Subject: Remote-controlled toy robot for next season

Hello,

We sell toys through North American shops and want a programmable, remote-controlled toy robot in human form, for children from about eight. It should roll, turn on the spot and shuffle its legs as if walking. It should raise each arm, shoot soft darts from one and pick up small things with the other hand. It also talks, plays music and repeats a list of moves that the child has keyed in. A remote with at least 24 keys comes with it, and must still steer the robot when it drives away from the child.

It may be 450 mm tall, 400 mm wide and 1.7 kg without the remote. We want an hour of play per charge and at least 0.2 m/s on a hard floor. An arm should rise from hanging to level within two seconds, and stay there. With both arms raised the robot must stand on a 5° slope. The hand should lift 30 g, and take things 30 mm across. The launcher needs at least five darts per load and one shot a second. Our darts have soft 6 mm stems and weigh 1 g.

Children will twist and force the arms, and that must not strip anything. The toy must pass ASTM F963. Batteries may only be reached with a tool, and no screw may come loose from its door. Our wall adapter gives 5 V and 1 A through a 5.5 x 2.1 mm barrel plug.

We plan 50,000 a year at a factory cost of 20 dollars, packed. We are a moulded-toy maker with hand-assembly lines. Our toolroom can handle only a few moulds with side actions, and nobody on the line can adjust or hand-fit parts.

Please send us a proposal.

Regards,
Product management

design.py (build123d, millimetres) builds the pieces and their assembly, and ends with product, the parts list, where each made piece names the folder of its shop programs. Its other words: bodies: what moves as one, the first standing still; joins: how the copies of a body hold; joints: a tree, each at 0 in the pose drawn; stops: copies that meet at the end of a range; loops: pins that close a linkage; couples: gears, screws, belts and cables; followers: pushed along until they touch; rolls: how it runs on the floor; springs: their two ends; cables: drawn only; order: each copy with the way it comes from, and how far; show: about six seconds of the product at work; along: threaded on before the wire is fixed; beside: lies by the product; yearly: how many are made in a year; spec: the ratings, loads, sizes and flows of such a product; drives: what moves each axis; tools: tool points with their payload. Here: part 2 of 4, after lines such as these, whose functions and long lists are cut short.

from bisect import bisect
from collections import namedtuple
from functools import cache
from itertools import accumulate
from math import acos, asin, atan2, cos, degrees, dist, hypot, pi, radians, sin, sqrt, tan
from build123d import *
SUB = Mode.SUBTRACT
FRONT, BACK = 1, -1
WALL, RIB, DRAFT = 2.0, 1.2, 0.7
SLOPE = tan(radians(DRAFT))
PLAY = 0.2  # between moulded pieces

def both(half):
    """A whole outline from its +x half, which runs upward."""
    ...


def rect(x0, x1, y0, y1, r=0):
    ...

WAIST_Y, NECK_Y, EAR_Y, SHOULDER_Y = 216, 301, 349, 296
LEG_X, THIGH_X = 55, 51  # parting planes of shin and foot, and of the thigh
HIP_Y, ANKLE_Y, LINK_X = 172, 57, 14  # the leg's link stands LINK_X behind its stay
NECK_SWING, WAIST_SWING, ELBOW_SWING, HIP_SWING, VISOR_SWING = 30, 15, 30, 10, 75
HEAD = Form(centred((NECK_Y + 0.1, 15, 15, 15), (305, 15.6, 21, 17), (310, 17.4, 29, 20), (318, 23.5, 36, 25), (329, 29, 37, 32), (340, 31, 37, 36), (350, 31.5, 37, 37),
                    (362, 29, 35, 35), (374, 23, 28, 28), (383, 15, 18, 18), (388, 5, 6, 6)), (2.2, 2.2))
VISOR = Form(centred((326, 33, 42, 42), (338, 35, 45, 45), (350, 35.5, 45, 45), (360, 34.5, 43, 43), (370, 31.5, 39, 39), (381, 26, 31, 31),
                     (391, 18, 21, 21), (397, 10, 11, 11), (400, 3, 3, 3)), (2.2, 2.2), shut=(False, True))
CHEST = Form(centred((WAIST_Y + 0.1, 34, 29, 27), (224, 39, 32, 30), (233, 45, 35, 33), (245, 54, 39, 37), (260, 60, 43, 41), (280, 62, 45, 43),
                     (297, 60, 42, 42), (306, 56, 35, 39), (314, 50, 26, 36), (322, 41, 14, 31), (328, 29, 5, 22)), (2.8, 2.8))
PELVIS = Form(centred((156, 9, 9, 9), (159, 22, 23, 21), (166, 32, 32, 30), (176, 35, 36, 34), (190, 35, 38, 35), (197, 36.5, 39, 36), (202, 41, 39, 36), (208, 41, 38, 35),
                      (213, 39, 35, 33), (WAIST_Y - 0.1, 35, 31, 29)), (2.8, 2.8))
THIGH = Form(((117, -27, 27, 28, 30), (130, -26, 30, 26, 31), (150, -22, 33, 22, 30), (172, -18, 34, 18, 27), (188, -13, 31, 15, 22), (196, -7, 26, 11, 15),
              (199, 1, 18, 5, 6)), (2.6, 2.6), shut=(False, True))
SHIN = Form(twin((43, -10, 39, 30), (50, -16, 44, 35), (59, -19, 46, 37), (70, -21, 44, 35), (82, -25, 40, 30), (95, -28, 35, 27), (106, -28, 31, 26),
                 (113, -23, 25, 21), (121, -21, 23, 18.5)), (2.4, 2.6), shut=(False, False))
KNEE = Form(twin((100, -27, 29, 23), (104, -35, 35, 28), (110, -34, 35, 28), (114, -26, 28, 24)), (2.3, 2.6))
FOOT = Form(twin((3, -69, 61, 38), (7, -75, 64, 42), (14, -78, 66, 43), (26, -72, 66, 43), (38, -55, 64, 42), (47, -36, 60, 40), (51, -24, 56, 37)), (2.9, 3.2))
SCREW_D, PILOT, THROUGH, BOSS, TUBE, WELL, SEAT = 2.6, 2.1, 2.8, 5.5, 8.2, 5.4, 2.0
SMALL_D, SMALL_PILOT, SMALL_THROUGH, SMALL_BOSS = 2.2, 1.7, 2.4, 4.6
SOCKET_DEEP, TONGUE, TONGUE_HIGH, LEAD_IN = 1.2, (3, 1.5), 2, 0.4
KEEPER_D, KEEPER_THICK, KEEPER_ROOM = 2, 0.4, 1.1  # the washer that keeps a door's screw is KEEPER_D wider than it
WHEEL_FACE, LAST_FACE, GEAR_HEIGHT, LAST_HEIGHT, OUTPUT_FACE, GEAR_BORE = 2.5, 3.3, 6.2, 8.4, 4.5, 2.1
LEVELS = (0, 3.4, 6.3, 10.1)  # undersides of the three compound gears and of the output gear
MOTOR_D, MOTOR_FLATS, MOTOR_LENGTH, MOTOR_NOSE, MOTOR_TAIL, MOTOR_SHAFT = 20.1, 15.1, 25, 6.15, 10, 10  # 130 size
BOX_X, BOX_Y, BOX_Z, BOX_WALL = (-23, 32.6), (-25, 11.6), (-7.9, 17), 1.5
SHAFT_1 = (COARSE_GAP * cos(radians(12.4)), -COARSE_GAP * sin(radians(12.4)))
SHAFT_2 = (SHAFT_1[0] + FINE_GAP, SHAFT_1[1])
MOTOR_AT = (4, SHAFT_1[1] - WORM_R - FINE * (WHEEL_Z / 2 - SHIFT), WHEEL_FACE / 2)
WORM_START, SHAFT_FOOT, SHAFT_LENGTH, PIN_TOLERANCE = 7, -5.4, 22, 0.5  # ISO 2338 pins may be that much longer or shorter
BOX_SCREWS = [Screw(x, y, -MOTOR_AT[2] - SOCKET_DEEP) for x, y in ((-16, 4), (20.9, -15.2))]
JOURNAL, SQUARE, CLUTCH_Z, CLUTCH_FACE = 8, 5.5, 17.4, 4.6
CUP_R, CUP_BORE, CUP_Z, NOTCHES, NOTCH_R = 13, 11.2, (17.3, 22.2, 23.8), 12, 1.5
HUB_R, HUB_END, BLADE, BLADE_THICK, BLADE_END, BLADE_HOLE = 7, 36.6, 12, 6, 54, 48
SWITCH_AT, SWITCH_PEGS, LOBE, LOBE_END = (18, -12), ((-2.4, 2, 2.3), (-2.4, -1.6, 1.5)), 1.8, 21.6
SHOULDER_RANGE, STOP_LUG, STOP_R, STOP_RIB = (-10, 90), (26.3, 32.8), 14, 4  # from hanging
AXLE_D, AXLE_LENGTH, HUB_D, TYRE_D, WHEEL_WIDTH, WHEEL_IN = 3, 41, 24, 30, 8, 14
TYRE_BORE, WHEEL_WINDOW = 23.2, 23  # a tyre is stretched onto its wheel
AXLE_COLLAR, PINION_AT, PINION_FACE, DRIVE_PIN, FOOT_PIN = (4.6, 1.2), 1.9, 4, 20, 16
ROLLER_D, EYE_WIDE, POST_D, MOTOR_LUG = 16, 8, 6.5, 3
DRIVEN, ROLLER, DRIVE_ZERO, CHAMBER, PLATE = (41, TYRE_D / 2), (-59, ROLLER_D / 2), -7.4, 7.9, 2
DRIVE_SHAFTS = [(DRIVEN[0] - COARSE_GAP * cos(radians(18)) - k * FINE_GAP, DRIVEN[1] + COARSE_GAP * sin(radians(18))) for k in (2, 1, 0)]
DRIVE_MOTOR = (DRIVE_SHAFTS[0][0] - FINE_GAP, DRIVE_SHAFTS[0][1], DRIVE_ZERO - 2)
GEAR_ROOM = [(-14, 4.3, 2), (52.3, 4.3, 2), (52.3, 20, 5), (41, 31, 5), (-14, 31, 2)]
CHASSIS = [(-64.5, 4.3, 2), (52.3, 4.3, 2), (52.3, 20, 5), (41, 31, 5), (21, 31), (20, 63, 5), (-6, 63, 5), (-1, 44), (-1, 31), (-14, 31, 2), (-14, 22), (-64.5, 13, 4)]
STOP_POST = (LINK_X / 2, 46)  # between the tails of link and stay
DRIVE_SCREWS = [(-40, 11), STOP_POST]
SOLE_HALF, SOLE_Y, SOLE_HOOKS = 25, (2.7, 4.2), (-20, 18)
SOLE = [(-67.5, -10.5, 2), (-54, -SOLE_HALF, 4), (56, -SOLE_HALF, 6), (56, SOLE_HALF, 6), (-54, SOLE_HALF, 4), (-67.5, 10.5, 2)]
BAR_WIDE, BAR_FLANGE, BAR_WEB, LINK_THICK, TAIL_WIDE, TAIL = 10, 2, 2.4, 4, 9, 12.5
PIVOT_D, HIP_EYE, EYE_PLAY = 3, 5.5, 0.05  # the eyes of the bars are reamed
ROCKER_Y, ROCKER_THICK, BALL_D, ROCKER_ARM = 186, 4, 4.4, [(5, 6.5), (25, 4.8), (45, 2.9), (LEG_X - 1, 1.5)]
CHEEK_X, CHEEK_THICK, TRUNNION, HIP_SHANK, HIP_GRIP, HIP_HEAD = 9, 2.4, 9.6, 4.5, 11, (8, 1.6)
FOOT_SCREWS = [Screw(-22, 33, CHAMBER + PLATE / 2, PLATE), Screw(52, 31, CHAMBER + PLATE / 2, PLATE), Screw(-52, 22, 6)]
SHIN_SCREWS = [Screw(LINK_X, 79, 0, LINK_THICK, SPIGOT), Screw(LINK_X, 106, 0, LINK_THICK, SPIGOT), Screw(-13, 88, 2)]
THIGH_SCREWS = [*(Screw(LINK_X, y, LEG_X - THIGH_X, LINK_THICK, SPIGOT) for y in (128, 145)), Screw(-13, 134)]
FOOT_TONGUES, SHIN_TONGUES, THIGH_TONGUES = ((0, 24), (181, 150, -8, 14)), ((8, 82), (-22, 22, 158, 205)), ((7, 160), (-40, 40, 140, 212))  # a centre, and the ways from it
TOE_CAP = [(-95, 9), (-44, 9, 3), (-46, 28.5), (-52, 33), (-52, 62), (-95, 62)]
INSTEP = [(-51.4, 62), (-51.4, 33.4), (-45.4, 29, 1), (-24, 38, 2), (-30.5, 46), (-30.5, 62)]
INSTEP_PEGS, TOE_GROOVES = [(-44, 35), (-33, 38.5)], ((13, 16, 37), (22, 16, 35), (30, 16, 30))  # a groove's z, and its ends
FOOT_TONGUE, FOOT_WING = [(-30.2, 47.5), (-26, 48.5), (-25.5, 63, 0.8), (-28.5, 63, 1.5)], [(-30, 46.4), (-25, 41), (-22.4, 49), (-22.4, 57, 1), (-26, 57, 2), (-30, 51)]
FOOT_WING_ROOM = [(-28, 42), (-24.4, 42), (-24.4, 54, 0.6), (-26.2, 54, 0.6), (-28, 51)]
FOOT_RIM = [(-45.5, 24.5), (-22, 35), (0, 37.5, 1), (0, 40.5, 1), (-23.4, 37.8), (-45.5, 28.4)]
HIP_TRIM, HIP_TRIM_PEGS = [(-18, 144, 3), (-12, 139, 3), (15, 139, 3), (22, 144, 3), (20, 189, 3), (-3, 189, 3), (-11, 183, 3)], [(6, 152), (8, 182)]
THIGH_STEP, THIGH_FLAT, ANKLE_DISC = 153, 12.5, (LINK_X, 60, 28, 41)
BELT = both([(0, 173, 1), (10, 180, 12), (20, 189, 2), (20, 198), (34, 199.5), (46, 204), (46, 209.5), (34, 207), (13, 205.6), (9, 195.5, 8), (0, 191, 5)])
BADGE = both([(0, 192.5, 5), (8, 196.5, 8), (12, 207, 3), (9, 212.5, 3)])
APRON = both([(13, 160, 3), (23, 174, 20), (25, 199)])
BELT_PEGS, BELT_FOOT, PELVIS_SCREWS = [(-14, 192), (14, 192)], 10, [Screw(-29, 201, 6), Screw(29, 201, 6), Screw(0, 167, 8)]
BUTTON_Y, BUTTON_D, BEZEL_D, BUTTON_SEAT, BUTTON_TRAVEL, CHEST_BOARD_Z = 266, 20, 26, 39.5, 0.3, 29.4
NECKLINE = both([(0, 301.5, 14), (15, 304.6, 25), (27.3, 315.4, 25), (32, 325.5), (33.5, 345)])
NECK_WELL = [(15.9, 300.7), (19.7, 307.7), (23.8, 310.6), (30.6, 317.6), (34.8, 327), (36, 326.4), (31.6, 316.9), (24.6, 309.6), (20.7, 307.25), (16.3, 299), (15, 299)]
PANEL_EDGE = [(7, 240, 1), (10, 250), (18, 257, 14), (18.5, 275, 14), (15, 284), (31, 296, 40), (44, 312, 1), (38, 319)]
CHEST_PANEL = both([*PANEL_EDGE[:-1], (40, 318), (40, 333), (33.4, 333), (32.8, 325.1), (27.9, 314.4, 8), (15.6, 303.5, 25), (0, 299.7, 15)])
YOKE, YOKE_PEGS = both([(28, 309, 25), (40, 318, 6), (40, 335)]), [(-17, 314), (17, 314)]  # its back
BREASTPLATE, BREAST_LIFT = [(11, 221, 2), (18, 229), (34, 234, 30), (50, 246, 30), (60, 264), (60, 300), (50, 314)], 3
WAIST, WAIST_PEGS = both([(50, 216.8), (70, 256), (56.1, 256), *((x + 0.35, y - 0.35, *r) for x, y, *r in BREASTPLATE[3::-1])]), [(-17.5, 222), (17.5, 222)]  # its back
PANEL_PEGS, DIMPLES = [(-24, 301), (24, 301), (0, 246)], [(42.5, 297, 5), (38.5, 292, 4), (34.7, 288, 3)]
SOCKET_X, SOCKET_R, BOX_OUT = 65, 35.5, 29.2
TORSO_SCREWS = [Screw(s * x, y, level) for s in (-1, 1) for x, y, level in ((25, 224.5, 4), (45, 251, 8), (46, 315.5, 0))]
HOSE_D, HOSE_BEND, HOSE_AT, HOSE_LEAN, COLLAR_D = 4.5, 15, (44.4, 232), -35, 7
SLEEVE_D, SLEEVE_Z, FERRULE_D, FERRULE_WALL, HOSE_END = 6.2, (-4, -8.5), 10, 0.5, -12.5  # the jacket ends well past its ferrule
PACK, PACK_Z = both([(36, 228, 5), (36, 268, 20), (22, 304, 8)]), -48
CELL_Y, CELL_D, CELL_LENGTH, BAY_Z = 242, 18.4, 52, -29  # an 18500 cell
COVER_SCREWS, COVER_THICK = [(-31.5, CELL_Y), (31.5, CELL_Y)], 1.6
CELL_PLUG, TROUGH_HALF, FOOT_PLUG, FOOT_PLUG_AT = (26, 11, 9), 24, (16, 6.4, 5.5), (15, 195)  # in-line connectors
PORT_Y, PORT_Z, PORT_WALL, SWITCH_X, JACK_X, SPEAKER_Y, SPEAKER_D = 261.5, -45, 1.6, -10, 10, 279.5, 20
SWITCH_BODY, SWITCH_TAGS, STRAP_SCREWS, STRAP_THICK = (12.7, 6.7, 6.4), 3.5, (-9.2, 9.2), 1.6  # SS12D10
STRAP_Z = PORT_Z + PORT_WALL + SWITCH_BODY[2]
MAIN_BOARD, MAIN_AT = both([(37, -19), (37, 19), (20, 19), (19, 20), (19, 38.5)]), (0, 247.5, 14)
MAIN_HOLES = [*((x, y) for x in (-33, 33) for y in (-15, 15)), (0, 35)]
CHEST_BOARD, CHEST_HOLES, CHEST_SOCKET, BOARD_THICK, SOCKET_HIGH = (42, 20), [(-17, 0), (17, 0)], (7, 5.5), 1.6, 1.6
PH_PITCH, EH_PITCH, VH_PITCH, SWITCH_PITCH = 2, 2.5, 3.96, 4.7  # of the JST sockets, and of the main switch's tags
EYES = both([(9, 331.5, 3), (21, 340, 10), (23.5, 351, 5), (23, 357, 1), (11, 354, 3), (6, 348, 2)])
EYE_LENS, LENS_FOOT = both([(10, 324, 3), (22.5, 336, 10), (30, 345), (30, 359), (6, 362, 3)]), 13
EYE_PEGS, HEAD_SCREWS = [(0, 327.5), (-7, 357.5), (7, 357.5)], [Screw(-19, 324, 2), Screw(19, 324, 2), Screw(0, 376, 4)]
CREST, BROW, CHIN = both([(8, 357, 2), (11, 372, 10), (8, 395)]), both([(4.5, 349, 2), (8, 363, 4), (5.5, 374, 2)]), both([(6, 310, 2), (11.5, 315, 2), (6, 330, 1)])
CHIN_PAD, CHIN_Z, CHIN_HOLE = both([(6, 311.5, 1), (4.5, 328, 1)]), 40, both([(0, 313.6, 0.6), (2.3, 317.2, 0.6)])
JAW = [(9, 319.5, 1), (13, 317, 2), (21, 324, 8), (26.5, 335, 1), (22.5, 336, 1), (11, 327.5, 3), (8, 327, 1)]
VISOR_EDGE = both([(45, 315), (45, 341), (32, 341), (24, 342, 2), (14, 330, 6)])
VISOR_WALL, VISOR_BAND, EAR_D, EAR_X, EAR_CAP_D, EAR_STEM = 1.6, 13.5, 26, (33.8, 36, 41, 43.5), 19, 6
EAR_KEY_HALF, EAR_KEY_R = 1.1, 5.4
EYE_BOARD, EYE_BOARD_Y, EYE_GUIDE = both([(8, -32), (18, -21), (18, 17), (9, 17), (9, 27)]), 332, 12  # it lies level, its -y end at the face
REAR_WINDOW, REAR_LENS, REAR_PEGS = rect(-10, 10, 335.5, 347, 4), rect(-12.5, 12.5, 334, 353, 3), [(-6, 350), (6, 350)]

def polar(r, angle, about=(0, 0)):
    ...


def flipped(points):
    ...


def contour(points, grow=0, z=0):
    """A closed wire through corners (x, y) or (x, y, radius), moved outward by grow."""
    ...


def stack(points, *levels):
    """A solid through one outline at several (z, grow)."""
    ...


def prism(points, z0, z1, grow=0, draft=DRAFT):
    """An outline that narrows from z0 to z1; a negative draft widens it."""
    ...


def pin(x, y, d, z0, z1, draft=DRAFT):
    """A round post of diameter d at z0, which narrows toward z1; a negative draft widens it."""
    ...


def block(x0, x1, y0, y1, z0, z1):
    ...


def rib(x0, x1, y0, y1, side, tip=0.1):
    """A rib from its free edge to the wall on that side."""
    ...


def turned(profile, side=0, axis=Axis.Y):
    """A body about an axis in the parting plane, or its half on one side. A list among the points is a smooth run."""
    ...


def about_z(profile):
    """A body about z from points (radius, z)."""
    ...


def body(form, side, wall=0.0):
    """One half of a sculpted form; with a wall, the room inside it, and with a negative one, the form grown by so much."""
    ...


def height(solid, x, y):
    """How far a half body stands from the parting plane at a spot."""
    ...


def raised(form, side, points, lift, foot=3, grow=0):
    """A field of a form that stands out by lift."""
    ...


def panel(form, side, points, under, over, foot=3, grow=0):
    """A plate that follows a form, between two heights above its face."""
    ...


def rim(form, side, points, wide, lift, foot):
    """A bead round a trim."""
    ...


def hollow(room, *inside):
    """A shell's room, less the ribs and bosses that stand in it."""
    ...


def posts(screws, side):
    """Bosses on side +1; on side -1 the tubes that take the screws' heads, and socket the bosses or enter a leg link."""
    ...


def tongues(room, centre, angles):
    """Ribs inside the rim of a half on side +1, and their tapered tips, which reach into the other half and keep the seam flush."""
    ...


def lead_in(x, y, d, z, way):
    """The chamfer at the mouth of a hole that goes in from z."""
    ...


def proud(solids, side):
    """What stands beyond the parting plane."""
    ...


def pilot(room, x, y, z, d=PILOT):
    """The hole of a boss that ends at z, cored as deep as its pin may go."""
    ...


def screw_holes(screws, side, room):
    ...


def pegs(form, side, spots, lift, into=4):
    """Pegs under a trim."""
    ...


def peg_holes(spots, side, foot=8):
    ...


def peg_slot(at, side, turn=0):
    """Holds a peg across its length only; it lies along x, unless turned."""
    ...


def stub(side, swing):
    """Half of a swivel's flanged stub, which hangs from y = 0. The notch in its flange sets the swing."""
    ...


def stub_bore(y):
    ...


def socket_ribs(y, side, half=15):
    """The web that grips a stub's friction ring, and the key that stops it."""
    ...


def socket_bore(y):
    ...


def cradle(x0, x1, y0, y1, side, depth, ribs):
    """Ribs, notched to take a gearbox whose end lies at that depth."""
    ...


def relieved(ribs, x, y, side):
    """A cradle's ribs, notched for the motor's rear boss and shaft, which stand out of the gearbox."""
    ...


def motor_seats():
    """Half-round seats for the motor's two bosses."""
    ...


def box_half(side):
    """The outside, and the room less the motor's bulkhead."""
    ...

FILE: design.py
def make_gear_lid():
    roof, (outside, room) = BOX_Z[1] - BOX_WALL, box_half(1)
    shafts, z = [(SHAFT_1, LEVELS[2] + LAST_HEIGHT, 4.4), (SHAFT_2, LEVELS[1] + GEAR_HEIGHT, 4.4)], MOTOR_AT[2]
    with BuildPart() as lid:
        add(outside)
        add(hollow(room, *(pin(s.x, s.y, TUBE, z, roof + 1, -0.5) for s in BOX_SCREWS), *(pin(*at, d, top + 0.2, roof + 1, -0.5) for at, top, d in shafts),
                   pin(0, 0, JOURNAL + 3, LEVELS[3] + OUTPUT_FACE + 0.25, roof + 1, 0), prism(rect(-7, -5.8, -26, -8.5), z + MOTOR_FLATS / 2 + 0.1, roof + 1, draft=-DRAFT)), mode=SUB)
        add([*(pin(s.x, s.y, WELL, SEAT - s.level, 20, -0.5) for s in BOX_SCREWS), *(pin(s.x, s.y, THROUGH, 0, 6, 0) for s in BOX_SCREWS), *(pin(s.x, s.y, BOSS + PLAY, -s.level, z - 1, -DRAFT) for s in BOX_SCREWS),
             pin(0, 0, JOURNAL + PLAY, 10, 20, 0), *motor_seats()], mode=SUB)
        add([pin(*SHAFT_1, 2.05, 5, 20, 0), pin(*SHAFT_2, 2.02, SHAFT_FOOT + DRIVE_PIN + PIN_TOLERANCE + 0.1, 5, -0.6)], mode=SUB)  # the clutch's cup covers the open one
        add([*(lead_in(*at, 1.75, top + 0.2, 1) for at, top, _ in shafts), lead_in(0, 0, JOURNAL + PLAY, LEVELS[3] + OUTPUT_FACE + 0.25, 1)], mode=SUB)
        add([prism(rect(-20.5, -16.5, -22, -8, 1), roof - 1, 20), *(pin(SWITCH_AT[0] + x, SWITCH_AT[1] + y, d + 0.1, roof - 0.1, 20, 0) for x, y, d in SWITCH_PEGS)], mode=SUB)
    return lid.part


# ---------------------------------------------------------------- wheel drive, 59:1
def motor_cup(grow):
    x, y, z = DRIVE_MOTOR
    return prism(rect(x - 9.3, x + MOTOR_FLATS / 2 + 0.1, y - MOTOR_D / 2 - 0.1, y + MOTOR_D / 2 + 0.1, 3), z - MOTOR_LENGTH - 0.1 - grow, -CHAMBER + (1 if grow < BOX_WALL else -1), grow, -0.5)


def motor_lugs():
    """They hold the can on both flats at its front face, so that the pinion stays in mesh; the terminals pass between two of them."""
    (x, y, z), flat = DRIVE_MOTOR, MOTOR_FLATS / 2 + 0.03
    outlines = [rect(*sorted((x + s * flat, x + s * (flat + 2.6))), *sorted((y + t * 4.8, y + t * 6.2))) for s in (-1, 1) for t in (-1, 1)]
    return [stack(points, (z - MOTOR_LUG, 0), (z, 0), (z + 1, -LEAD_IN)) for points in outlines]


def motor_windows():
    """Both flats of the can lie open up to the lugs, for the leads and for air."""
    x, y, z = DRIVE_MOTOR
    return [prism(rect(*sorted((x + s * 6.5, x + s * 13)), y - 6.3, y + 6.3), z - MOTOR_LUG, -45, draft=-DRAFT) for s in (-1, 1)]


def drive_pins():
    return [(0, ANKLE_Y), (LINK_X, ANKLE_Y), ROLLER]


def make_drive_case():
    """Holds the gears, the axle, and the pins of ankle and roller."""
    (x, y, z), floor, pocket = DRIVE_MOTOR, -CHAMBER - PLATE, (DRIVE_PIN + PIN_TOLERANCE + 0.1) / 2
    shafts = [(at, DRIVE_ZERO + level) for at, level in zip(DRIVE_SHAFTS, LEVELS)]
    with BuildPart() as case:
        add([prism(CHASSIS, -CHAMBER, floor, draft=0), motor_cup(BOX_WALL)])
        add(prism(GEAR_ROOM, -CHAMBER, CHAMBER, draft=0.5) - prism(GEAR_ROOM, -CHAMBER - 1, CHAMBER + 1, -1.6, -0.5) - pin(*DRIVEN, 19, DRIVE_ZERO + LEVELS[3] - 0.5, CHAMBER + 1, -0.5))
        add([*(pin(*at, 3.9, top - 0.1, floor + 1, -DRAFT) for at, top in shafts), pin(*DRIVEN, 6, DRIVE_ZERO + LEVELS[3] - AXLE_COLLAR[1] - 0.1, floor + 1, -DRAFT),
             *(pin(*at, POST_D, CHAMBER, floor + 1, -DRAFT) for at in DRIVE_SCREWS), *(pin(*at, POST_D, -EYE_WIDE / 2 - PLAY, floor + 1, -DRAFT) for at in drive_pins()),
             pin(*DRIVEN, 6, floor + 1, -WHEEL_IN + 0.3), *(pin(*at, 4.4, floor + 1, -pocket - 1) for at, _ in shafts)])
        add([hollow(motor_cup(0), *motor_lugs()), pin(x, y, MOTOR_TAIL + 0.1, z, -45, 0), *motor_windows()], mode=SUB)
        add([*(pin(*at, 2.02, -pocket, 9, -0.6) for at, _ in shafts), pin(*DRIVEN, AXLE_D + PLAY, -WHEEL_IN, 9, -0.5),
             *(pin(*at, PILOT + 0.05, CHAMBER + 1, -CHAMBER, 0.6) for at in DRIVE_SCREWS), *(pin(*at, PIVOT_D, -(FOOT_PIN + PIN_TOLERANCE + 0.1) / 2, 0, -0.55) for at in drive_pins())], mode=SUB)
    return case.part


def make_drive_lid():
    (x, y, z), top, pocket = DRIVE_MOTOR, CHAMBER + PLATE, (DRIVE_PIN + PIN_TOLERANCE + 0.1) / 2
    shafts = [(at, DRIVE_ZERO + level + high) for at, level, high in zip(DRIVE_SHAFTS, LEVELS, (GEAR_HEIGHT, GEAR_HEIGHT, LAST_HEIGHT))]
    ears = [s for s in FOOT_SCREWS if s.gap]
    with BuildPart() as lid:
        with BuildSketch(Plane.XY.offset(CHAMBER)):
            add(Face(contour(CHASSIS)))
            for ear in ears:
                with Locations((ear.x - 4 * (1 if ear.x > 0 else -1), ear.y - 5)):
                    SlotCenterToCenter(hypot(8, 10), 9, rotation=degrees(atan2(5, 4 if ear.x > 0 else -4)))
        extrude(amount=PLATE)
        add([*(pin(*at, 3.9, low + 0.2, top - 1, -DRAFT) for at, low in shafts), pin(*DRIVEN, 6, DRIVE_ZERO + LEVELS[3] + OUTPUT_FACE + 0.2, top - 1, 0),
             *(pin(*at, POST_D, EYE_WIDE / 2 + PLAY, top - 1, -DRAFT) for at in drive_pins()), pin(*DRIVEN, 6, top - 1, WHEEL_IN - 0.3),
             *(pin(x - 2, y + k, 3, z + 0.1, top - 1, -DRAFT) for k in (-7, 7)), *(pin(*at, 4.4, top - 1, pocket + 1) for at, _ in shafts)])
        add([*(pin(*at, 2.02, pocket, -5, -0.6) for at, _ in shafts), pin(*DRIVEN, AXLE_D + PLAY, WHEEL_IN, 0, -0.55),
             *(pin(*at[:2], THROUGH, 0, 20, 0) for at in [*DRIVE_SCREWS, *ears]), *(pin(*at, PIVOT_D, (FOOT_PIN + PIN_TOLERANCE + 0.1) / 2, 0, -0.55) for at in drive_pins())], mode=SUB)
        add([*(lead_in(*at, 1.9, low + 0.2, 1) for at, low in shafts), *(lead_in(*at, PIVOT_D, EYE_WIDE / 2 + PLAY, 1) for at in drive_pins()),
             lead_in(*DRIVEN, AXLE_D + PLAY, DRIVE_ZERO + LEVELS[3] + OUTPUT_FACE + 0.2, 1)], mode=SUB)
    return lid.part


def axle_profile():
    r, end, gear, (collar, thick) = AXLE_D / 2, AXLE_LENGTH / 2, DRIVE_ZERO + LEVELS[3], AXLE_COLLAR
    return [(0, -end), (r - 0.3, -end), (r, 0.3 - end), (r, gear - thick), (collar / 2, gear - thick), (collar / 2, gear), (r, gear), (r, end - 0.3), (r - 0.3, end), (0, end)]


def make_axle():
    """Knurled for the gear, which stops on its collar, and for both wheels, which stop on its ends."""
    with BuildPart() as axle:
        add(about_z(axle_profile()))
    return axle.part


def make_roller():
    """Runs free under the toe, so far forward that the robot stands with both arms raised."""
    r, w = ROLLER_D / 2, EYE_WIDE / 2
    half = [((PIVOT_D + PLAY) / 2, w), (3.1, w), (3.2, 0.8), (r - 1.7, 0.8), (r - 1.6, w), (r - 0.5, w), (r - 0.06, w - 0.5)]
    with BuildPart() as roller:
        add(about_z([*half, (r, 0), *((x, -z) for x, z in reversed(half))]))
    return roller.part


def make_wheel():
    r, w, bore, deep = HUB_D / 2, WHEEL_WIDTH, AXLE_D / 2 - 0.02, AXLE_LENGTH / 2 - WHEEL_IN
    with BuildPart() as wheel:
        add(about_z([(bore, 0.3), (bore + 0.3, 0), (3.2, 0), (3.3, w - 1.8), (r - 1.7, w - 1.8), (r - 1.6, 0), (r, 0), (r - 0.08, w - 0.4), (r - 0.5, w), (0, w), (0, deep), (bore, deep)]))
    return wheel.part


def make_tyre():
    r, w = TYRE_D / 2, WHEEL_WIDTH
    with BuildPart() as tyre:
        add(about_z([(TYRE_BORE / 2, 0), (r - 0.8, 0), (r, 0.8), (r, w - 0.8), (r - 0.8, w), (TYRE_BORE / 2, w)]))
    return tyre.part


# ---------------------------------------------------------------- feet and legs: x back, y up, z across
def make_sole():
    """Closes the foot from below; it is drawn lying, z up."""
    wide, (low, high) = SOLE_HALF, SOLE_Y
    with BuildPart() as sole:
        with BuildSketch(Plane.XY.offset(low)):
            add(Face(contour(SOLE, -PLAY / 2)))
            with Locations(*((DRIVEN[0], s * (WHEEL_IN + WHEEL_WIDTH / 2)) for s in (-1, 1))):
                RectangleRounded(WHEEL_WINDOW, WHEEL_WIDTH + 1.6, 1, mode=SUB)
            with Locations((ROLLER[0] - 2, 0)):
                RectangleRounded(ROLLER_D + 4, EYE_WIDE + 1.6, 1, mode=SUB)
        extrude(amount=high - low, dir=(0, 0, 1))
        for x in SOLE_HOOKS:
            for s in (-1, 1):
                add([block(x - 5, x + 5, s * (wide - 1.5), s * (wide - 0.1), high, 6.8), block(x - 5, x + 5, s * (wide - 1), s * (wide + 2), 5.5, 6.8)])
    return sole.part


def foot_skin(side, wall=0.0):
    return body(FOOT, side, wall)


def foot_notches():
    return [Solid.extrude(Face(contour(SOLE)), (0, 0, -7.5)).rotate(Axis.X, 90)]


def ankle_opening(side):
    outline = [(LINK_X - 29, 45, 3), (LINK_X + 30, 45, 3), (LINK_X + 36, 53), (LINK_X + 36, 70), (LINK_X - 36, 70), (LINK_X - 36, 52)]
    return prism(outline, -side, side * 60, draft=-DRAFT) + pin(LINK_X, ANKLE_Y, 35, -side, side * 60, -DRAFT)


def wing_room(side, grow=0):
    return prism(FOOT_WING_ROOM, -side, side * (26 - WALL + grow), grow)


def toe_groove(side, z, low, high):
    """A shallow flute that follows the toe, and runs out at both ends."""
    toe, r, way = body(FOOT, side, -1.2), 7, []
    for y, deep in ((low, -0.1), ((low + high) / 2, 0.5), (high, -0.1)):
        at, normal = min(toe.find_intersection_points(Axis((0, y, side * z), (1, 0, 0))), key=lambda hit: hit[0].X)
        way.append(at + normal * (r - deep))
    arc = Edge.make_three_point_arc(*way)
    return Solid.sweep(Face(Wire.make_circle(r, Plane(arc @ 0, x_dir=arc @ 0 - arc.arc_center, z_dir=arc % 0))), Wire([arc]))


def foot_half(side):
    room, bosses = foot_skin(side, WALL), posts(FOOT_SCREWS, side)
    ribs, tips = tongues(room, *FOOT_TONGUES) if side > 0 else ([], [])
    with BuildPart() as foot:
        add([foot_skin(side), raised(FOOT, side, TOE_CAP, 1.2, -1)])
        add([prism(FOOT_TONGUE, 0, side * 11.5), prism(FOOT_WING, 0, side * 26), raised(FOOT, side, FOOT_RIM, 1.8, 20)])
        add(hollow(room, *bosses, *ribs), mode=SUB)
        add([ankle_opening(side), wing_room(side)], mode=SUB)
        add([*proud(bosses, side), *tips])
        add([*screw_holes(FOOT_SCREWS, side, room), *foot_notches(), *peg_holes(INSTEP_PEGS, side), *(toe_groove(side, *groove) for groove in TOE_GROOVES)], mode=SUB)
    return foot.part


def make_foot_boss_half():
    return foot_half(1)


def make_foot_screw_half():
    return foot_half(-1)


def trim(form, side, points, spots, over=1.4, foot=3):
    with BuildPart() as plate:
        add(panel(form, side, points, 0.15, over, foot))
        add(pegs(form, side, spots, (0.15 + over) / 2))
    return plate.part


def make_instep_a():
    return trim(FOOT, 1, INSTEP, INSTEP_PEGS, foot=-1)


def make_instep_b():
    return trim(FOOT, -1, INSTEP, INSTEP_PEGS, foot=-1)


def shin_skin(side, wall=0.0):
    x, y, d, out = ANKLE_DISC
    disc = about_z([(0, 20), (d / 2 - wall + 0.3, 20), (d / 2 - wall, out - 2.5 - wall / 2), (d / 2 - 2.5 - wall / 2, out - wall), (0, out - wall)])
    return body(SHIN, side, wall).fuse(body(KNEE, side, wall), Pos(x, y) * disc.rotate(Axis.X, 90 - 90 * side))


def shin_half(side):
    room, bosses = shin_skin(side, WALL), posts(SHIN_SCREWS, side)
    ribs, tips = tongues(room, *SHIN_TONGUES) if side > 0 else ([], [])
    with BuildPart() as shin:
        add(shin_skin(side))
        add(hollow(room, *bosses, *ribs), mode=SUB)
        add([*proud(bosses, side), *tips])
        add(screw_holes(SHIN_SCREWS, side, room), mode=SUB)
    return shin.part


def make_shin_boss_half():
    return shin_half(1)


def make_shin_screw_half():
    return shin_half(-1)


def thigh_skin(side, wall=0.0):
    """The inner half steps in, to pass the pelvis."""
    if side > 0:
        return body(THIGH, side, wall)
    return body(THIGH, side, wall) - prism(rect(-60, 60, THIGH_STEP - wall, 230), wall - THIGH_FLAT, -60, draft=-1.5)


def thigh_half(side):
    room, bosses = thigh_skin(side, WALL), posts(THIGH_SCREWS, side)
    ribs, tips = tongues(room, *THIGH_TONGUES) if side > 0 else ([], [])
    with BuildPart() as thigh:
        add(thigh_skin(side))
        add(hollow(room, *bosses, *ribs), mode=SUB)
        add([*proud(bosses, side), *tips])
        add(screw_holes(THIGH_SCREWS, side, room), mode=SUB)
        add(peg_holes(HIP_TRIM_PEGS, side) if side > 0 else prism(rect(-6.5, 21, HIP_Y - 8, ROCKER_Y + 5.5, 3), -5, -20, draft=-DRAFT), mode=SUB)
    return thigh.part


def make_left_thigh_outer():
    return thigh_half(1)


def make_left_thigh_inner():
    return thigh_half(-1)


def make_right_thigh_outer():
    return mirror(thigh_half(1), Plane.XY)


def make_right_thigh_inner():
    return mirror(thigh_half(-1), Plane.XY)


def make_left_hip_trim():
    return trim(THIGH, 1, HIP_TRIM, HIP_TRIM_PEGS, 3.6)


def make_right_hip_trim():
    return mirror(make_left_hip_trim(), Plane.XY)


def tail_tip(wide):
    """Half the width of a bar's tail at its end: its flank meets the stop post at the end of the swing."""
    x, y = polar(hypot(LINK_X / 2, ANKLE_Y - STOP_POST[1]), degrees(atan2(STOP_POST[1] - ANKLE_Y, LINK_X / 2)) - HIP_SWING, (-wide / 2, 0))
    return wide / 2 + TAIL * tan(atan2(x, -y) - asin((POST_D / 2 + CHAMBER * SLOPE) / hypot(x, y)))


def bar_eyes():
    return [(ANKLE_Y, PIVOT_D + EYE_PLAY), (HIP_Y, HIP_EYE)]


def bar(top, holes, pockets):
    """A leg bar between hip and ankle. Its deep H section takes what pushes the foot sideways."""
    half, deep = BAR_WIDE / 2, EYE_WIDE / 2
    outline = both([(tail_tip(TAIL_WIDE), ANKLE_Y - TAIL, 0.8), (TAIL_WIDE / 2, ANKLE_Y), (TAIL_WIDE / 2, top, TAIL_WIDE / 2 - 1)])
    with BuildPart() as link:
        add(stack(outline, (-LINK_THICK / 2, -0.04), (0, 0), (LINK_THICK / 2, -0.04)))
        add(stack(rect(-half, half, ANKLE_Y - half, HIP_Y + half, half - 0.2), (-deep, -0.06), (0, 0), (deep, -0.06)))
        add([prism(rect(BAR_FLANGE - half, half - BAR_FLANGE, *span, 1), s * BAR_WEB / 2, s * (deep + 1), draft=-1) for span in pockets for s in (-1, 1)], mode=SUB)
        add([*(pin(0, y, d, -5, 5, 0) for y, d in bar_eyes()), *holes], mode=SUB)
    return link.part


def make_leg_link():
    """Carries thigh and shin, whose bosses it takes in its counterbores."""
    screws = [s.y for s in SHIN_SCREWS + THIGH_SCREWS if s.gap]
    holes = [hole for y in screws for hole in (pin(0, y, THROUGH, -3, 3, 0), *(pin(0, y, BOSS + PLAY, s * LINK_THICK / 2, s * 5, -2) for s in (-1, 1)))]
    return bar(HIP_Y, holes, [(a + 5, b - 5) for a, b in zip([ANKLE_Y, *screws], [*screws, HIP_Y])])


def make_leg_stay():
    """Keeps the sole flat; the slot at its top takes a ball of the rocker."""
    slot = prism(rect(-BALL_D / 2 - 0.05, BALL_D / 2 + 0.05, ROCKER_Y - 2.7, ROCKER_Y + 2.9, 0.6), -3, 3, draft=0)
    return bar(ROCKER_Y + 5.5, [slot], [(ANKLE_Y + 5, HIP_Y - 5)])


def rocker_swing():
    return asin((ROCKER_Y - HIP_Y) * tan(radians(HIP_SWING)) / LEG_X)


def cheek_reach():
    return LEG_X - EYE_WIDE / 2 - PLAY - CHEEK_X


def make_hip_cheek():
    """Holds one leg's two pivots, x = 0 midway between them. Its plate sits between two ribs of the pelvis, its trunnions in the wall."""
    reach, held = cheek_reach(), HIP_GRIP + 0.5
    with BuildPart() as cheek:
        add(prism(rect(-12.5, 12.5, HIP_Y - 5.5, HIP_Y + 5.5, 3), 0, CHEEK_THICK, draft=0))
        add([pin(s * LINK_X / 2, HIP_Y, TRUNNION, 1, reach, 0.5) for s in (-1, 1)])
        add(prism(rect(-LINK_X / 2, LINK_X / 2, HIP_Y - 1.35, HIP_Y + 1.35), 1, reach - held, draft=0.5))
        add([pin(s * LINK_X / 2, HIP_Y, HIP_SHANK - 0.09, reach - HIP_GRIP / 2, end, -0.5) for s in (-1, 1) for end in (reach + 1, reach - held - 1)], mode=SUB)
        add([pin(s * LINK_X / 2, HIP_Y, HIP_SHANK + 0.2, reach - held, -1, -0.6) for s in (-1, 1)], mode=SUB)
    return cheek.part


def hip_pin_profile():
    """Pressed in up to its shoulder, which leaves the bar its end play."""
    shank, journal, step, (head, high) = HIP_SHANK / 2, (HIP_EYE - EYE_PLAY) / 2, -EYE_WIDE - 2 * PLAY, HIP_HEAD
    end = step - HIP_GRIP
    return [(0, end), (shank - LEAD_IN, end), (shank, end + LEAD_IN), (shank, step), (journal, step), (journal, 0), (head / 2, 0), (head / 2, high - 0.3), (head / 2 - 0.3, high), (0, high)]


def make_hip_pin():
    with BuildPart() as pivot:
        add(about_z(hip_pin_profile()))
    return pivot.part


def make_rocker():
    """Sends one leg back as the other goes forward, and so holds the body upright; it turns about z."""
    outline = both([*((x, -y) for x, y in ROCKER_ARM), *reversed(ROCKER_ARM)])
    with BuildPart() as rocker:
        add(stack(outline, (-ROCKER_THICK / 2, -0.04), (0, 0), (ROCKER_THICK / 2, -0.04)))
        add([pin(0, 0, 4, s, s * 4.5, 0) for s in (-1, 1)])
        with Locations((-LEG_X, 0), (LEG_X, 0)):
            Sphere(BALL_D / 2)
    return rocker.part


# ---------------------------------------------------------------- pelvis
def along_x(points, x0, x1):
    """A cut across the parting plane, from an outline (z, y)."""
    return Solid.extrude(Face(contour(points)), (0, 0, x1 - x0)).rotate(Axis.Y, -90).translate((x1, 0, 0))


def pelvis_skin(side, wall=0.0):
    return body(PELVIS, side, wall)


def pelvis_notches(side):
    """The waist's bore, and slots for the rocker, the feet's leads and the cheeks' trunnions."""
    slot = lambda y, half, deep, r: [(-side, y - half - deep * SLOPE), (side * deep, y - half, r), (side * deep, y + half, r), (-side, y + half + deep * SLOPE)]
    seats = [(TRUNNION / 2 + 0.05 - (x - CHEEK_X) * tan(radians(0.5)), start, end) for x, start, end in ((CHEEK_X + CHEEK_THICK, CHEEK_X + 1, 20), (28, 20, 50))]
    behind = 0 if side > 0 else LINK_X
    return [socket_bore(WAIST_Y), *(along_x(slot(ROCKER_Y, ROCKER_THICK / 2 + 0.6, 6.4 if side > 0 else LINK_X + 2, 1), *sorted((s * 18, s * 50))) for s in (-1, 1)),
            *(along_x(slot(HIP_Y, r, behind + r, r - 0.1), *sorted((s * start, s * end))) for r, start, end in seats for s in (-1, 1))]


def plug_ribs(s, side):
    """A foot's connector lies in notched ribs of the back, and the front's ribs close on it."""
    (long, wide, high), (x, y) = FOOT_PLUG, FOOT_PLUG_AT
    ribs = [rib(s * x + k - RIB / 2, s * x + k + RIB / 2, y - wide / 2 - 1.4, y + wide / 2 + 1.4, side, 0.05 if side > 0 else 2) for k in (-4, 4)]
    if side > 0:
        return ribs
    return cradle(s * x - long / 2, s * x + long / 2, y - wide / 2, y + wide / 2, side, high, [*ribs, rib(s * x - long / 2 - 1.4, s * x + long / 2 + 1.4, y - RIB / 2, y + RIB / 2, side, high - 1.2)])

def pelvis_half(side):
    room, bosses = pelvis_skin(side, WALL), posts(PELVIS_SCREWS, side)
    slots = [rib(s * x, s * (x + RIB), 150, HIP_Y + 9, side) for s in (-1, 1) for x in (CHEEK_X - RIB - 0.3, CHEEK_X + CHEEK_THICK + 0.3)]
    bearings = [*(rib(-5, 5, ROCKER_Y + s * (ROCKER_THICK / 2 + 0.3), ROCKER_Y + s * (ROCKER_THICK / 2 + 1.8), side, 0) for s in (-1, 1)), rib(-0.5, 0.5, ROCKER_Y - 3, ROCKER_Y + 3, side, 7.5)]
    with BuildPart() as pelvis:
        add(pelvis_skin(side))
        if side > 0:
            add(raised(PELVIS, side, APRON, 0.5, 12) - prism(BELT, 11, 61, 0.5, -0.5))
            add(rim(PELVIS, side, BELT, 2.2, 1.1, -1))
            add(raised(PELVIS, side, BADGE, 2, 20))
            add(raised(PELVIS, side, both([(0, 197, 3), (7.5, 207, 2), (0, 211, 9)]), 2.6, 20))
        add(hollow(room, *bosses, *socket_ribs(WAIST_Y, side), *slots, *bearings, *plug_ribs(-1, side), *plug_ribs(1, side)), mode=SUB)
        add(proud(bosses, side))
        add([*screw_holes(PELVIS_SCREWS, side, room), *pelvis_notches(side), Solid.make_cylinder(2.05, 10, Plane((0, ROCKER_Y - 5, 0), x_dir=(0, 0, -side), z_dir=(0, 1, 0)))], mode=SUB)
        if side > 0:
            add(peg_holes(BELT_PEGS, side, 25), mode=SUB)
    return pelvis.part


def make_pelvis_front():
    return pelvis_half(FRONT)


def make_pelvis_back():
    return pelvis_half(BACK)


def make_belt_plate():
    return trim(PELVIS, FRONT, BELT, BELT_PEGS, foot=BELT_FOOT)


# ---------------------------------------------------------------- trunk
def hose_place(s):
    """Where a hose leaves the waist; z points outward."""
    return Plane((s * HOSE_AT[0], HOSE_AT[1], 0), x_dir=(0, 0, 1), z_dir=(s * cos(radians(HOSE_LEAN)), sin(radians(HOSE_LEAN)), 0))


def hose_notches(grow=0):
    return [Solid.make_cylinder(COLLAR_D / 2 + grow, 12, hose_place(s).offset(-6)) for s in (-1, 1)]


def socket_cone(s, side, wall):
    """The trunk's shoulder on side s."""
    profile = [(30, 0), [(30, 17 - wall), (48 + wall / 2, 29.5 - wall), (SOCKET_X - 2.4, SOCKET_R - wall)], (SOCKET_X - 1.2 - wall, SOCKET_R - 1.2 - wall), (SOCKET_X - wall + 0.3, 0)]
    if wall:
        profile[1:3] = [[*profile[1][:2], (SOCKET_X - 1.4 - wall, SOCKET_R - 0.4 - wall)]]
    else:
        profile[3:] = [(SOCKET_X - 0.05, HUB_R + 3.5), (SOCKET_X + 0.05, 0)]  # a land round the hub, for the gate
    moved = lambda p: [moved(q) for q in p] if isinstance(p, list) else (s * p[0], SHOULDER_Y + p[1])
    return turned([moved(p) for p in profile], side, Axis((0, SHOULDER_Y, 0), (1, 0, 0)))


def torso_skin(side, wall=0.0):
    parts = [socket_cone(s, side, wall) for s in (-1, 1)]
    if side > 0:
        parts.append(raised(CHEST, side, breastplate(), BREAST_LIFT - wall, 5, -wall))
    else:
        parts.append(stack(PACK, (-10, 1.2 - wall), (PACK_Z + 1.5 + wall / 2, -wall), (PACK_Z + wall, -1.5 - wall / 2)))
    return body(CHEST, side, wall).fuse(*parts)


def breastplate():
    """The raised chest, which runs round the panel."""
    inner = [(x + 0.6, y - 0.4, *r) for x, y, *r in PANEL_EDGE[:-1]]
    right = [*BREASTPLATE, *reversed(inner)]
    return [*right, *flipped(right)]


def neckline():
    return prism(NECKLINE, -1, 60, draft=-DRAFT)


def nape(grow=0):
    return turned([(0, 316), (25 + grow, 316), (31.5 + grow, 326), (33 + grow, 345), (0, 345)]).rotate(Axis.Y, -90)


def torso_notches(side):
    neck = [] if side > 0 else [nape()]
    shafts = [Solid.make_cylinder(HUB_R + 0.15, 20, Plane((s * 50, SHOULDER_Y, 0), x_dir=(0, 0, -side), z_dir=(s, 0, 0))) for s in (-1, 1)]
    return [*neck, stub_bore(WAIST_Y), socket_bore(NECK_Y), *shafts, *hose_notches()]


def shoulder_cradle(s, side):
    x0, x1, y0, y1 = BOX_OUT + BOX_Z[0], BOX_OUT + BOX_Z[1], SHOULDER_Y + BOX_Y[0], SHOULDER_Y + BOX_Y[1]
    long_end = s * side < 0
    ribs = [*(rib(s * x, s * (x + RIB), y0 - 3, y1 + 2.5, side, 10) for x in (x0 + 6, x1 - 8)), rib(s * (x0 - 3), s * (x1 + 3), SHOULDER_Y - 3.4, SHOULDER_Y - 2.2, side, 25 if long_end else 15)]
    seat = cradle(*sorted((s * x0, s * x1)), y0, y1, side, BOX_X[1] if long_end else -BOX_X[0], ribs)
    return seat if long_end else relieved(seat, s * (BOX_OUT + MOTOR_AT[2]), SHOULDER_Y + MOTOR_AT[1], side)


def shoulder_stop(s, side):
    """A rib between web and wall for the hub's lug: in the front for the arm's way back, in the back for its way up."""
    x0, x1, lean = s * (BOX_OUT + CUP_Z[2] + 1), s * (SOCKET_X - 1), radians(-SHOULDER_RANGE[0])
    if side > 0:
        top = STOP_R - 1.5
        return rib(x0, x1, SHOULDER_Y + top - STOP_RIB, SHOULDER_Y + top, side, top * tan(lean) + BLADE_THICK / 2 / cos(lean))
    top = SHOULDER_Y - BLADE_THICK / 2 - (STOP_R - HUB_R - 0.5) * SLOPE
    return rib(x0, x1, top - STOP_RIB, top, side, HUB_R + 0.5)


def torso_ribs(side):
    webs = [rib(s * (BOX_OUT + CUP_Z[2] + 0.3), s * (BOX_OUT + CUP_Z[2] + 1.9), SHOULDER_Y - 12, SHOULDER_Y + STOP_R, side, 0) for s in (-1, 1)]
    webs += [shoulder_stop(s, side) for s in (-1, 1)]
    well = [prism(points, 0, side * 60, draft=-0.5) for points in (NECK_WELL, flipped(NECK_WELL))]
    return [*webs, *well, rib(-16, 16, NECK_Y - 2.2, NECK_Y - 0.3, side, 0), *socket_ribs(NECK_Y, side, 14), *shoulder_cradle(-1, side), *shoulder_cradle(1, side)]


def make_torso_front():
    room, bosses = torso_skin(FRONT, WALL), posts(TORSO_SCREWS, FRONT)
    boards = [*((MAIN_AT[0] + x, MAIN_AT[1] + y, MAIN_AT[2]) for x, y in MAIN_HOLES), *((x, BUTTON_Y + y, CHEST_BOARD_Z + BOARD_THICK) for x, y in CHEST_HOLES)]
    with BuildPart() as torso:
        add(torso_skin(FRONT))
        add(hollow(room, *bosses, *torso_ribs(FRONT), *(pin(x, y, SMALL_BOSS, z, 60, -0.5) for x, y, z in boards), pin(0, BUTTON_Y, BUTTON_D + 4, BUTTON_SEAT, 60, -DRAFT)), mode=SUB)
        add(Pos(0, WAIST_Y) * stub(FRONT, WAIST_SWING))
        add([*screw_holes(TORSO_SCREWS, FRONT, room), neckline(), *torso_notches(FRONT), *(pilot(room, x, y, z, SMALL_PILOT) for x, y, z in boards)], mode=SUB)
        add([pin(0, BUTTON_Y, BUTTON_D + 2 * PLAY, 35, 60, 0), *peg_holes(PANEL_PEGS, FRONT, 30), *peg_holes(WAIST_PEGS, FRONT, 15)], mode=SUB)
        add([pin(x, y, d - 0.4, 30, 60, -2) - body(CHEST, FRONT, 0.8 - BREAST_LIFT) for x, y, d in DIMPLES], mode=SUB)
    return torso.part


def back_pockets(grow=0):
    """The cell's bay, the trough under it for the cell's connector, and the recess of switch and socket."""
    r, (_, wide, high) = CELL_D / 2 + 0.3, CELL_PLUG
    return [prism(rect(-CELL_LENGTH / 2 - 1.5, CELL_LENGTH / 2 + 1.5, CELL_Y - r, CELL_Y + r, 2), BAY_Z + grow, -60, grow, -DRAFT),
            prism(rect(-TROUGH_HALF, TROUGH_HALF, CELL_Y - wide / 2, CELL_Y + wide / 2, 1), BAY_Z + high + 0.1 + grow, BAY_Z - 2, grow + 0.1, -DRAFT),
            prism(rect(-17.5, 17.5, PORT_Y - 5.8, PORT_Y + 5.8, 2), PORT_Z + grow, -60, grow, -2)]


def switch_seat():
    """A frame round the main switch, with the bosses for its strap."""
    long, wide, _ = SWITCH_BODY
    frame = prism(sized(long, wide), STRAP_Z - 2, PORT_Z, RIB + 0.15, -DRAFT).fuse(*(pin(x, 0, SMALL_BOSS, STRAP_Z, PORT_Z, -DRAFT) for x in STRAP_SCREWS))
    return Pos(SWITCH_X, PORT_Y) * (frame - prism(sized(long, wide), PORT_Z + PORT_WALL, STRAP_Z + 1, 0.1, -DRAFT))


def make_torso_back():
    room, bosses = torso_skin(BACK, WALL), posts(TORSO_SCREWS, BACK)
    ring = pin(0, SPEAKER_Y, SPEAKER_D + 4.6, PACK_Z + WALL + 3.5, -60, -DRAFT) - pin(0, SPEAKER_Y, SPEAKER_D + 0.1, -30, -61, 0)
    with BuildPart() as torso:
        add(torso_skin(BACK))
        add(hollow(room, *bosses, *torso_ribs(BACK), *back_pockets(PORT_WALL), switch_seat(), ring, *(pin(x, y, BOSS + 1, PACK_Z + 9, -60, -DRAFT) for x, y in COVER_SCREWS)), mode=SUB)
        add([Pos(0, WAIST_Y) * stub(BACK, WAIST_SWING), *proud(bosses, BACK)])
        add([*screw_holes(TORSO_SCREWS, BACK, room), *torso_notches(BACK), *back_pockets(), *peg_holes(YOKE_PEGS, BACK, 30), *peg_holes(WAIST_PEGS, BACK, 15), *(pin(x, y, PILOT, PACK_Z + 7.6, -60, 0) for x, y in COVER_SCREWS)], mode=SUB)
        add([pin(JACK_X, PORT_Y, 8.2, -40, -50, 0), block(SWITCH_X - 3.5, SWITCH_X + 3.5, PORT_Y - 2.3, PORT_Y + 2.3, -40, -50),
             *(pin(SWITCH_X + x, PORT_Y, SMALL_PILOT + 0.05, STRAP_Z + 1, STRAP_Z - 6, 0.6) for x in STRAP_SCREWS),
             prism(rect(TROUGH_HALF - 8.5, TROUGH_HALF - 1, CELL_Y - 4.6, CELL_Y + 4.6, 1), BAY_Z + CELL_PLUG[2] + 3, BAY_Z + CELL_PLUG[2] - 1),  # for the lead from the main board
             *(pin(*at, SCREW_D + KEEPER_D + 0.3, PACK_Z + KEEPER_ROOM, -60, -DRAFT) for at in COVER_SCREWS),
             *(prism(rect(-half, half, SPEAKER_Y + y - 0.6, SPEAKER_Y + y + 0.6, 0.5), PACK_Z + 3, PACK_Z - 1, draft=-2) for y, half in ((-6, 4), (-3, 7), (0, 8), (3, 7), (6, 4)))], mode=SUB)
        add([prism(rect(x - RIB / 2, x + RIB / 2, CELL_Y - 6, CELL_Y + 6), BAY_Z + CELL_PLUG[2] + 1, BAY_Z + CELL_PLUG[2] - 1.6) for x in (s * (CELL_PLUG[0] / 2 + 0.7) for s in (-1, 1))])
    return torso.part


def make_chest_panel():
    with BuildPart() as plate:
        add(panel(CHEST, FRONT, CHEST_PANEL, 0.15, 1.5, -1))
        add([*pegs(CHEST, FRONT, PANEL_PEGS, 0.8), pin(0, BUTTON_Y, BEZEL_D, 40, 47, 8) - body(CHEST, FRONT, -0.8)])
        add([pin(0, BUTTON_Y, BUTTON_D + PLAY, 35, 60, -1), *(socket_cone(s, FRONT, -0.1) for s in (-1, 1))], mode=SUB)
    return plate.part


def make_yoke():
    """Carries the chest panel on behind the neck."""
    with BuildPart() as yoke:
        add(trim(CHEST, BACK, YOKE, YOKE_PEGS, 1.5, -1))
        add(nape(0.3), mode=SUB)
    return yoke.part


def waist_half(side):
    """Lies round the waist, below the breastplate's overhang."""
    with BuildPart() as waist:
        add(trim(CHEST, side, WAIST, WAIST_PEGS, foot=-1))
        add(hose_notches(1.4), mode=SUB)
        if side < 0:
            add([prism(PACK, -10, -60, 1.5, -DRAFT), *(pin(s.x, s.y, WELL + 1, -10, -60, -DRAFT) for s in TORSO_SCREWS)], mode=SUB)
    return waist.part


def make_waist_front():
    return waist_half(FRONT)


def make_waist_back():
    return waist_half(BACK)


def make_button():
    r, seat = BUTTON_D / 2, BUTTON_SEAT - 0.3
    with BuildPart() as button:
        add(about_z([(0, CHEST_BOARD_Z + BOARD_THICK + 5), (1.4, CHEST_BOARD_Z + BOARD_THICK + 5), [(1.55, 48.4), (5, 47.7), (r - 1.6, 46.2)], (r - 1.5, seat - 1.3), (r + 1.5, seat - 1.3),
                     (r + 1.5, seat), (r, seat), [(r - 0.1, 47), (5, 49.3), (1, 50)], (0, 50)]))
    return button.part


def make_battery_cover():
    with BuildPart() as cover:
        add(stack(rect(-34.8, 34.8, CELL_Y - 12, CELL_Y + 12, 3), (PACK_Z, 0), (PACK_Z - 1, -0.03), (PACK_Z - COVER_THICK, -0.6)))
        add([prism(rect(s * 24 - 0.6, s * 24 + 0.6, CELL_Y - 9.3, CELL_Y + 9.3), PACK_Z - 1, PACK_Z + 0.4) for s in (-1, 1)])
        add([pin(*at, THROUGH, -40, -55, 0) for at in COVER_SCREWS], mode=SUB)
    return cover.part


def make_hose_collar():
    """Holds a hose's end between two shells; z = 0 is the outside of their wall. Its sleeve takes the ferrule."""
    r, bore, (flange, end) = COLLAR_D / 2 + 0.05, HOSE_D / 2 - 0.15, SLEEVE_Z
    with BuildPart() as collar:
        add(about_z([(bore, end), (SLEEVE_D / 2, end), (SLEEVE_D / 2, flange), (r + 0.9, flange), (r + 0.9, -2.7), (r, -2.7), (r, 0.3), [(r + 1.1, 0.3), (r + 1, 3), (bore + 0.8, 5)], (bore, 5)]))
    return collar.part


def make_hose_ferrule():
    """Crimped on the collar's sleeve, it squeezes the hose's jacket; its flange is wider than the hole in the shells, so that a pull never reaches the cores."""
    bore, (flange, end) = SLEEVE_D / 2 - 0.3, SLEEVE_Z
    with BuildPart() as ferrule:
        add(about_z([(bore, end), (bore + FERRULE_WALL, end), (bore + FERRULE_WALL, flange - FERRULE_WALL), (FERRULE_D / 2, flange - FERRULE_WALL), (FERRULE_D / 2, flange), (bore, flange)]))
    return ferrule.part


def bare_board(points, holes):
    with BuildPart() as board:
        with BuildSketch():
            add(Face(contour(points)))
            for at in holes:
                with Locations(at):
                    Circle(SMALL_THROUGH / 2, mode=SUB)
        extrude(amount=BOARD_THICK, dir=(0, 0, 1))
    return board.part


def sized(long, wide):
    return rect(-long / 2, long / 2, -wide / 2, wide / 2)


def make_main_board():
    return bare_board(MAIN_BOARD, MAIN_HOLES)


def make_chest_board():
    return bare_board(sized(*CHEST_BOARD), CHEST_HOLES)


def make_eye_board():
    return bare_board(EYE_BOARD, [])


def make_cell():
    with BuildPart() as cell:
        Cylinder(CELL_D / 2, CELL_LENGTH)
        chamfer(cell.edges().filter_by(GeomType.CIRCLE), 0.6)
    return cell.part


def make_speaker():
    with BuildPart() as speaker:
        add(about_z([(0, 1.4), (SPEAKER_D / 2 - 1.5, 0.4), (SPEAKER_D / 2 - 1.5, 0), (SPEAKER_D / 2, 0), (SPEAKER_D / 2, 2.6), (6.5, 3.4), (6.5, 5.5), (0, 5.5)]))
    return speaker.part


def make_jack():
    """A 5.5 x 2.1 panel socket with an M8 x 1 thread."""
    with BuildPart() as jack:
        add(about_z([(0, -13), (3.25, -13), (3.25, -8), (4, -8), (4, 0), (5, 0), (5, 2), (2.85, 2), (2.85, -7), (1, -7), (1, 0.5), (0, 0.5)]))
    return jack.part


def make_jack_nut():
    with BuildPart() as nut:
        with BuildSketch():
            RegularPolygon(5, 6, major_radius=False)
            Circle(4, mode=SUB)
        extrude(amount=2)
    return nut.part


def make_switch_body():
    deep = SWITCH_BODY[2]
    with BuildPart() as switch:
        Box(*SWITCH_BODY, align=(Align.CENTER, Align.CENTER, Align.MAX))
        add([block(x - 0.6, x + 0.6, -0.3, 0.3, -deep, -deep - SWITCH_TAGS) for x in (-SWITCH_PITCH, 0, SWITCH_PITCH)])
        add(block(-3.2, 3.2, -2.05, 2.05, -2, 1), mode=SUB)
    return switch.part


def make_switch_knob():
    with BuildPart() as knob:
        add(block(-3.2, 0.8, -2, 2, -1.95, 5))
    return knob.part


def make_switch_strap():
    with BuildPart() as strap:
        with BuildSketch():
            RectangleRounded(2 * STRAP_SCREWS[1] + 5, SWITCH_BODY[1], 2)
            SlotOverall(2 * SWITCH_PITCH + 2.6, 1.8, mode=SUB)
            with Locations(*((x, 0) for x in STRAP_SCREWS)):
                Circle(SMALL_THROUGH / 2, mode=SUB)
        extrude(amount=STRAP_THICK)
    return strap.part


def make_tact_body():
    with BuildPart() as switch:
        add(block(-3, 3, -3, 3, 0, 3.5))
        add(pin(0, 0, 3.6, 2, 4, 0), mode=SUB)
    return switch.part


def make_tact_plunger():
    with BuildPart() as plunger:
        add(pin(0, 0, 3.5, 2 + BUTTON_TRAVEL, 5, 0))
    return plunger.part


# ---------------------------------------------------------------- head
def head_skin(side, wall=0.0):
    return body(HEAD, side, wall)


def ear_key(x0, x1, grow=0):
    """The stem of an ear cap along x, with the key that stops the visor."""
    return Solid.make_cylinder(EAR_STEM / 2 + grow, x1 - x0, Plane((x0, 0, 0), x_dir=(0, 0, -1), z_dir=(1, 0, 0))) + block(x0, x1, -EAR_KEY_HALF - grow, EAR_KEY_HALF + grow, 0, EAR_KEY_R + grow)


def eye_opening():
    return prism(EYES, 12, 60, draft=-DRAFT)


def chin_room(grow=0):
    return prism(rect(-3.6, 3.6, 313, 323, 1), CHIN_Z - WALL + grow, 24, grow, -1)


def rear_window():
    return prism(REAR_WINDOW, -20, -60, draft=-DRAFT)


def board_guides():
    """The eye board slides into their grooves, up to its shoulders; the eye lens keeps it there."""
    (half, shoulder), low, high = EYE_BOARD[2], EYE_BOARD_Y, EYE_BOARD_Y + BOARD_THICK
    groove = prism(rect(-half, half, low, high), -shoulder - 0.1, EYE_GUIDE + 1, 0.03, -0.5)
    return [rib(s * (half - 1.2), s * (half + 1.6), low - 1.5, high + 1.5, BACK, -EYE_GUIDE) - groove for s in (-1, 1)]


def head_notches():
    return [stub_bore(NECK_Y), *(Pos(0, EAR_Y) * ear_key(*span, 0.05) for span in ((26, 36), (-36, -26)))]


def head_half(side):
    room, bosses = head_skin(side, WALL), posts(HEAD_SCREWS, side)
    bosses += [] if side > 0 else board_guides()
    ears = [turned([(s * 28, EAR_Y), (s * 28, EAR_Y + 7), (s * (EAR_X[0] - 0.5), EAR_Y + 6.5), (s * (EAR_X[0] - 0.2), EAR_Y)], side, Axis((0, EAR_Y, 0), (1, 0, 0))) for s in (-1, 1)]
    with BuildPart() as head:
        add([head_skin(side), *ears])
        add(raised(HEAD, side, CREST, 1.6, -1))
        if side > 0:
            add([raised(HEAD, side, BROW, 2.8, 15), raised(HEAD, side, CHIN, 2.2, 15), *(raised(HEAD, side, points, 1, 12) for points in (JAW, flipped(JAW)))])
            add(prism(CHIN_PAD, CHIN_Z, 28, draft=-5))
        add(hollow(room, *bosses), mode=SUB)
        add([Pos(0, NECK_Y) * stub(side, NECK_SWING), *proud(bosses, side)])
        add([*screw_holes(HEAD_SCREWS, side, room), *head_notches()], mode=SUB)
        if side > 0:
            add([eye_opening(), chin_room(), prism(CHIN_HOLE, CHIN_Z - 3, 45, draft=-DRAFT),
                 prism(rect(-3.5, 3.5, 320, 322, 0.9), CHIN_Z - 0.8, 45, draft=-3)], mode=SUB)
            add([pin(x, y, 2.5, (z := height(room, x, y)) + 1, z - 3, 0) for x, y in EYE_PEGS])
        else:
            add(rear_window(), mode=SUB)
            add([pin(x, y, 2.5, -(z := height(room, x, y)) - 1, 3 - z, 0) for x, y in REAR_PEGS])
    return head.part


def make_head_front():
    return head_half(FRONT)


def make_head_back():
    return head_half(BACK)


def make_eye_lens():
    """Bonded to three pegs, each in a slot: the upright slot centres it, and the two level ones set its height."""
    with BuildPart() as lens:
        add(panel(HEAD, FRONT, EYE_LENS, -WALL - 1.7, -WALL - 0.2, LENS_FOOT))
        add([peg_slot((x, y), FRONT, 0 if x else 90) for x, y in EYE_PEGS], mode=SUB)
    return lens.part


def make_rear_lens():
    """Lets the remote control reach the second receiver while the robot goes away"""
    with BuildPart() as lens:
        add(panel(HEAD, BACK, REAR_LENS, -WALL - 1.7, -WALL - 0.2, LENS_FOOT))
        add([*peg_holes(REAR_PEGS[:1], BACK), peg_slot(REAR_PEGS[1], BACK)], mode=SUB)
    return lens.part


def ear_recess(s):
    """What a slide forms in the visor's ring: the friction ring's seat, and the arc in which the key runs."""
    half, r = EAR_KEY_HALF + 0.08, EAR_KEY_R + 0.6
    key = degrees(asin(half / r))
    arc = [polar(half / sin(radians(VISOR_SWING / 2)), 180 - VISOR_SWING / 2), *(polar(r, a) for a in (key, -VISOR_SWING / 3, -2 * VISOR_SWING / 3, -VISOR_SWING - key))]
    x0, x1 = sorted((s * 30, s * 40))
    seat = Solid.make_cone(EAR_CAP_D / 2 + 0.3, EAR_CAP_D / 2 + 0.5, 10, Plane((s * EAR_X[1], 0, 0), x_dir=(0, 0, -1), z_dir=(s, 0, 0)))
    return Pos(0, EAR_Y) * seat.fuse(along_x(arc, x0, x1), Solid.make_cylinder(EAR_STEM / 2 + 0.1, 10, Plane((x0, 0, 0), x_dir=(0, 0, -1), z_dir=(1, 0, 0))))


def make_visor():
    ear = Axis((0, EAR_Y, 0), (1, 0, 0))
    ring = lambda s: turned([(s * EAR_X[0], EAR_Y), (s * (EAR_X[0] + 0.5), EAR_Y + EAR_D / 2), (s * (EAR_X[2] - 1), EAR_Y + EAR_D / 2), (s * EAR_X[2], EAR_Y + EAR_D / 2 - 1), (s * EAR_X[2], EAR_Y)], 0, ear)
    with BuildPart() as visor:
        add([body(VISOR, FRONT), raised(VISOR, FRONT, rect(-VISOR_BAND, VISOR_BAND, 320, 410), 0.5, -1)])
        add([body(VISOR, FRONT, VISOR_WALL), prism(VISOR_EDGE, -1, 60, draft=-DRAFT)], mode=SUB)
        add([ring(s).rotate(ear, -90) for s in (-1, 1)])
        add([ear_recess(s) for s in (-1, 1)], mode=SUB)
    return visor.part
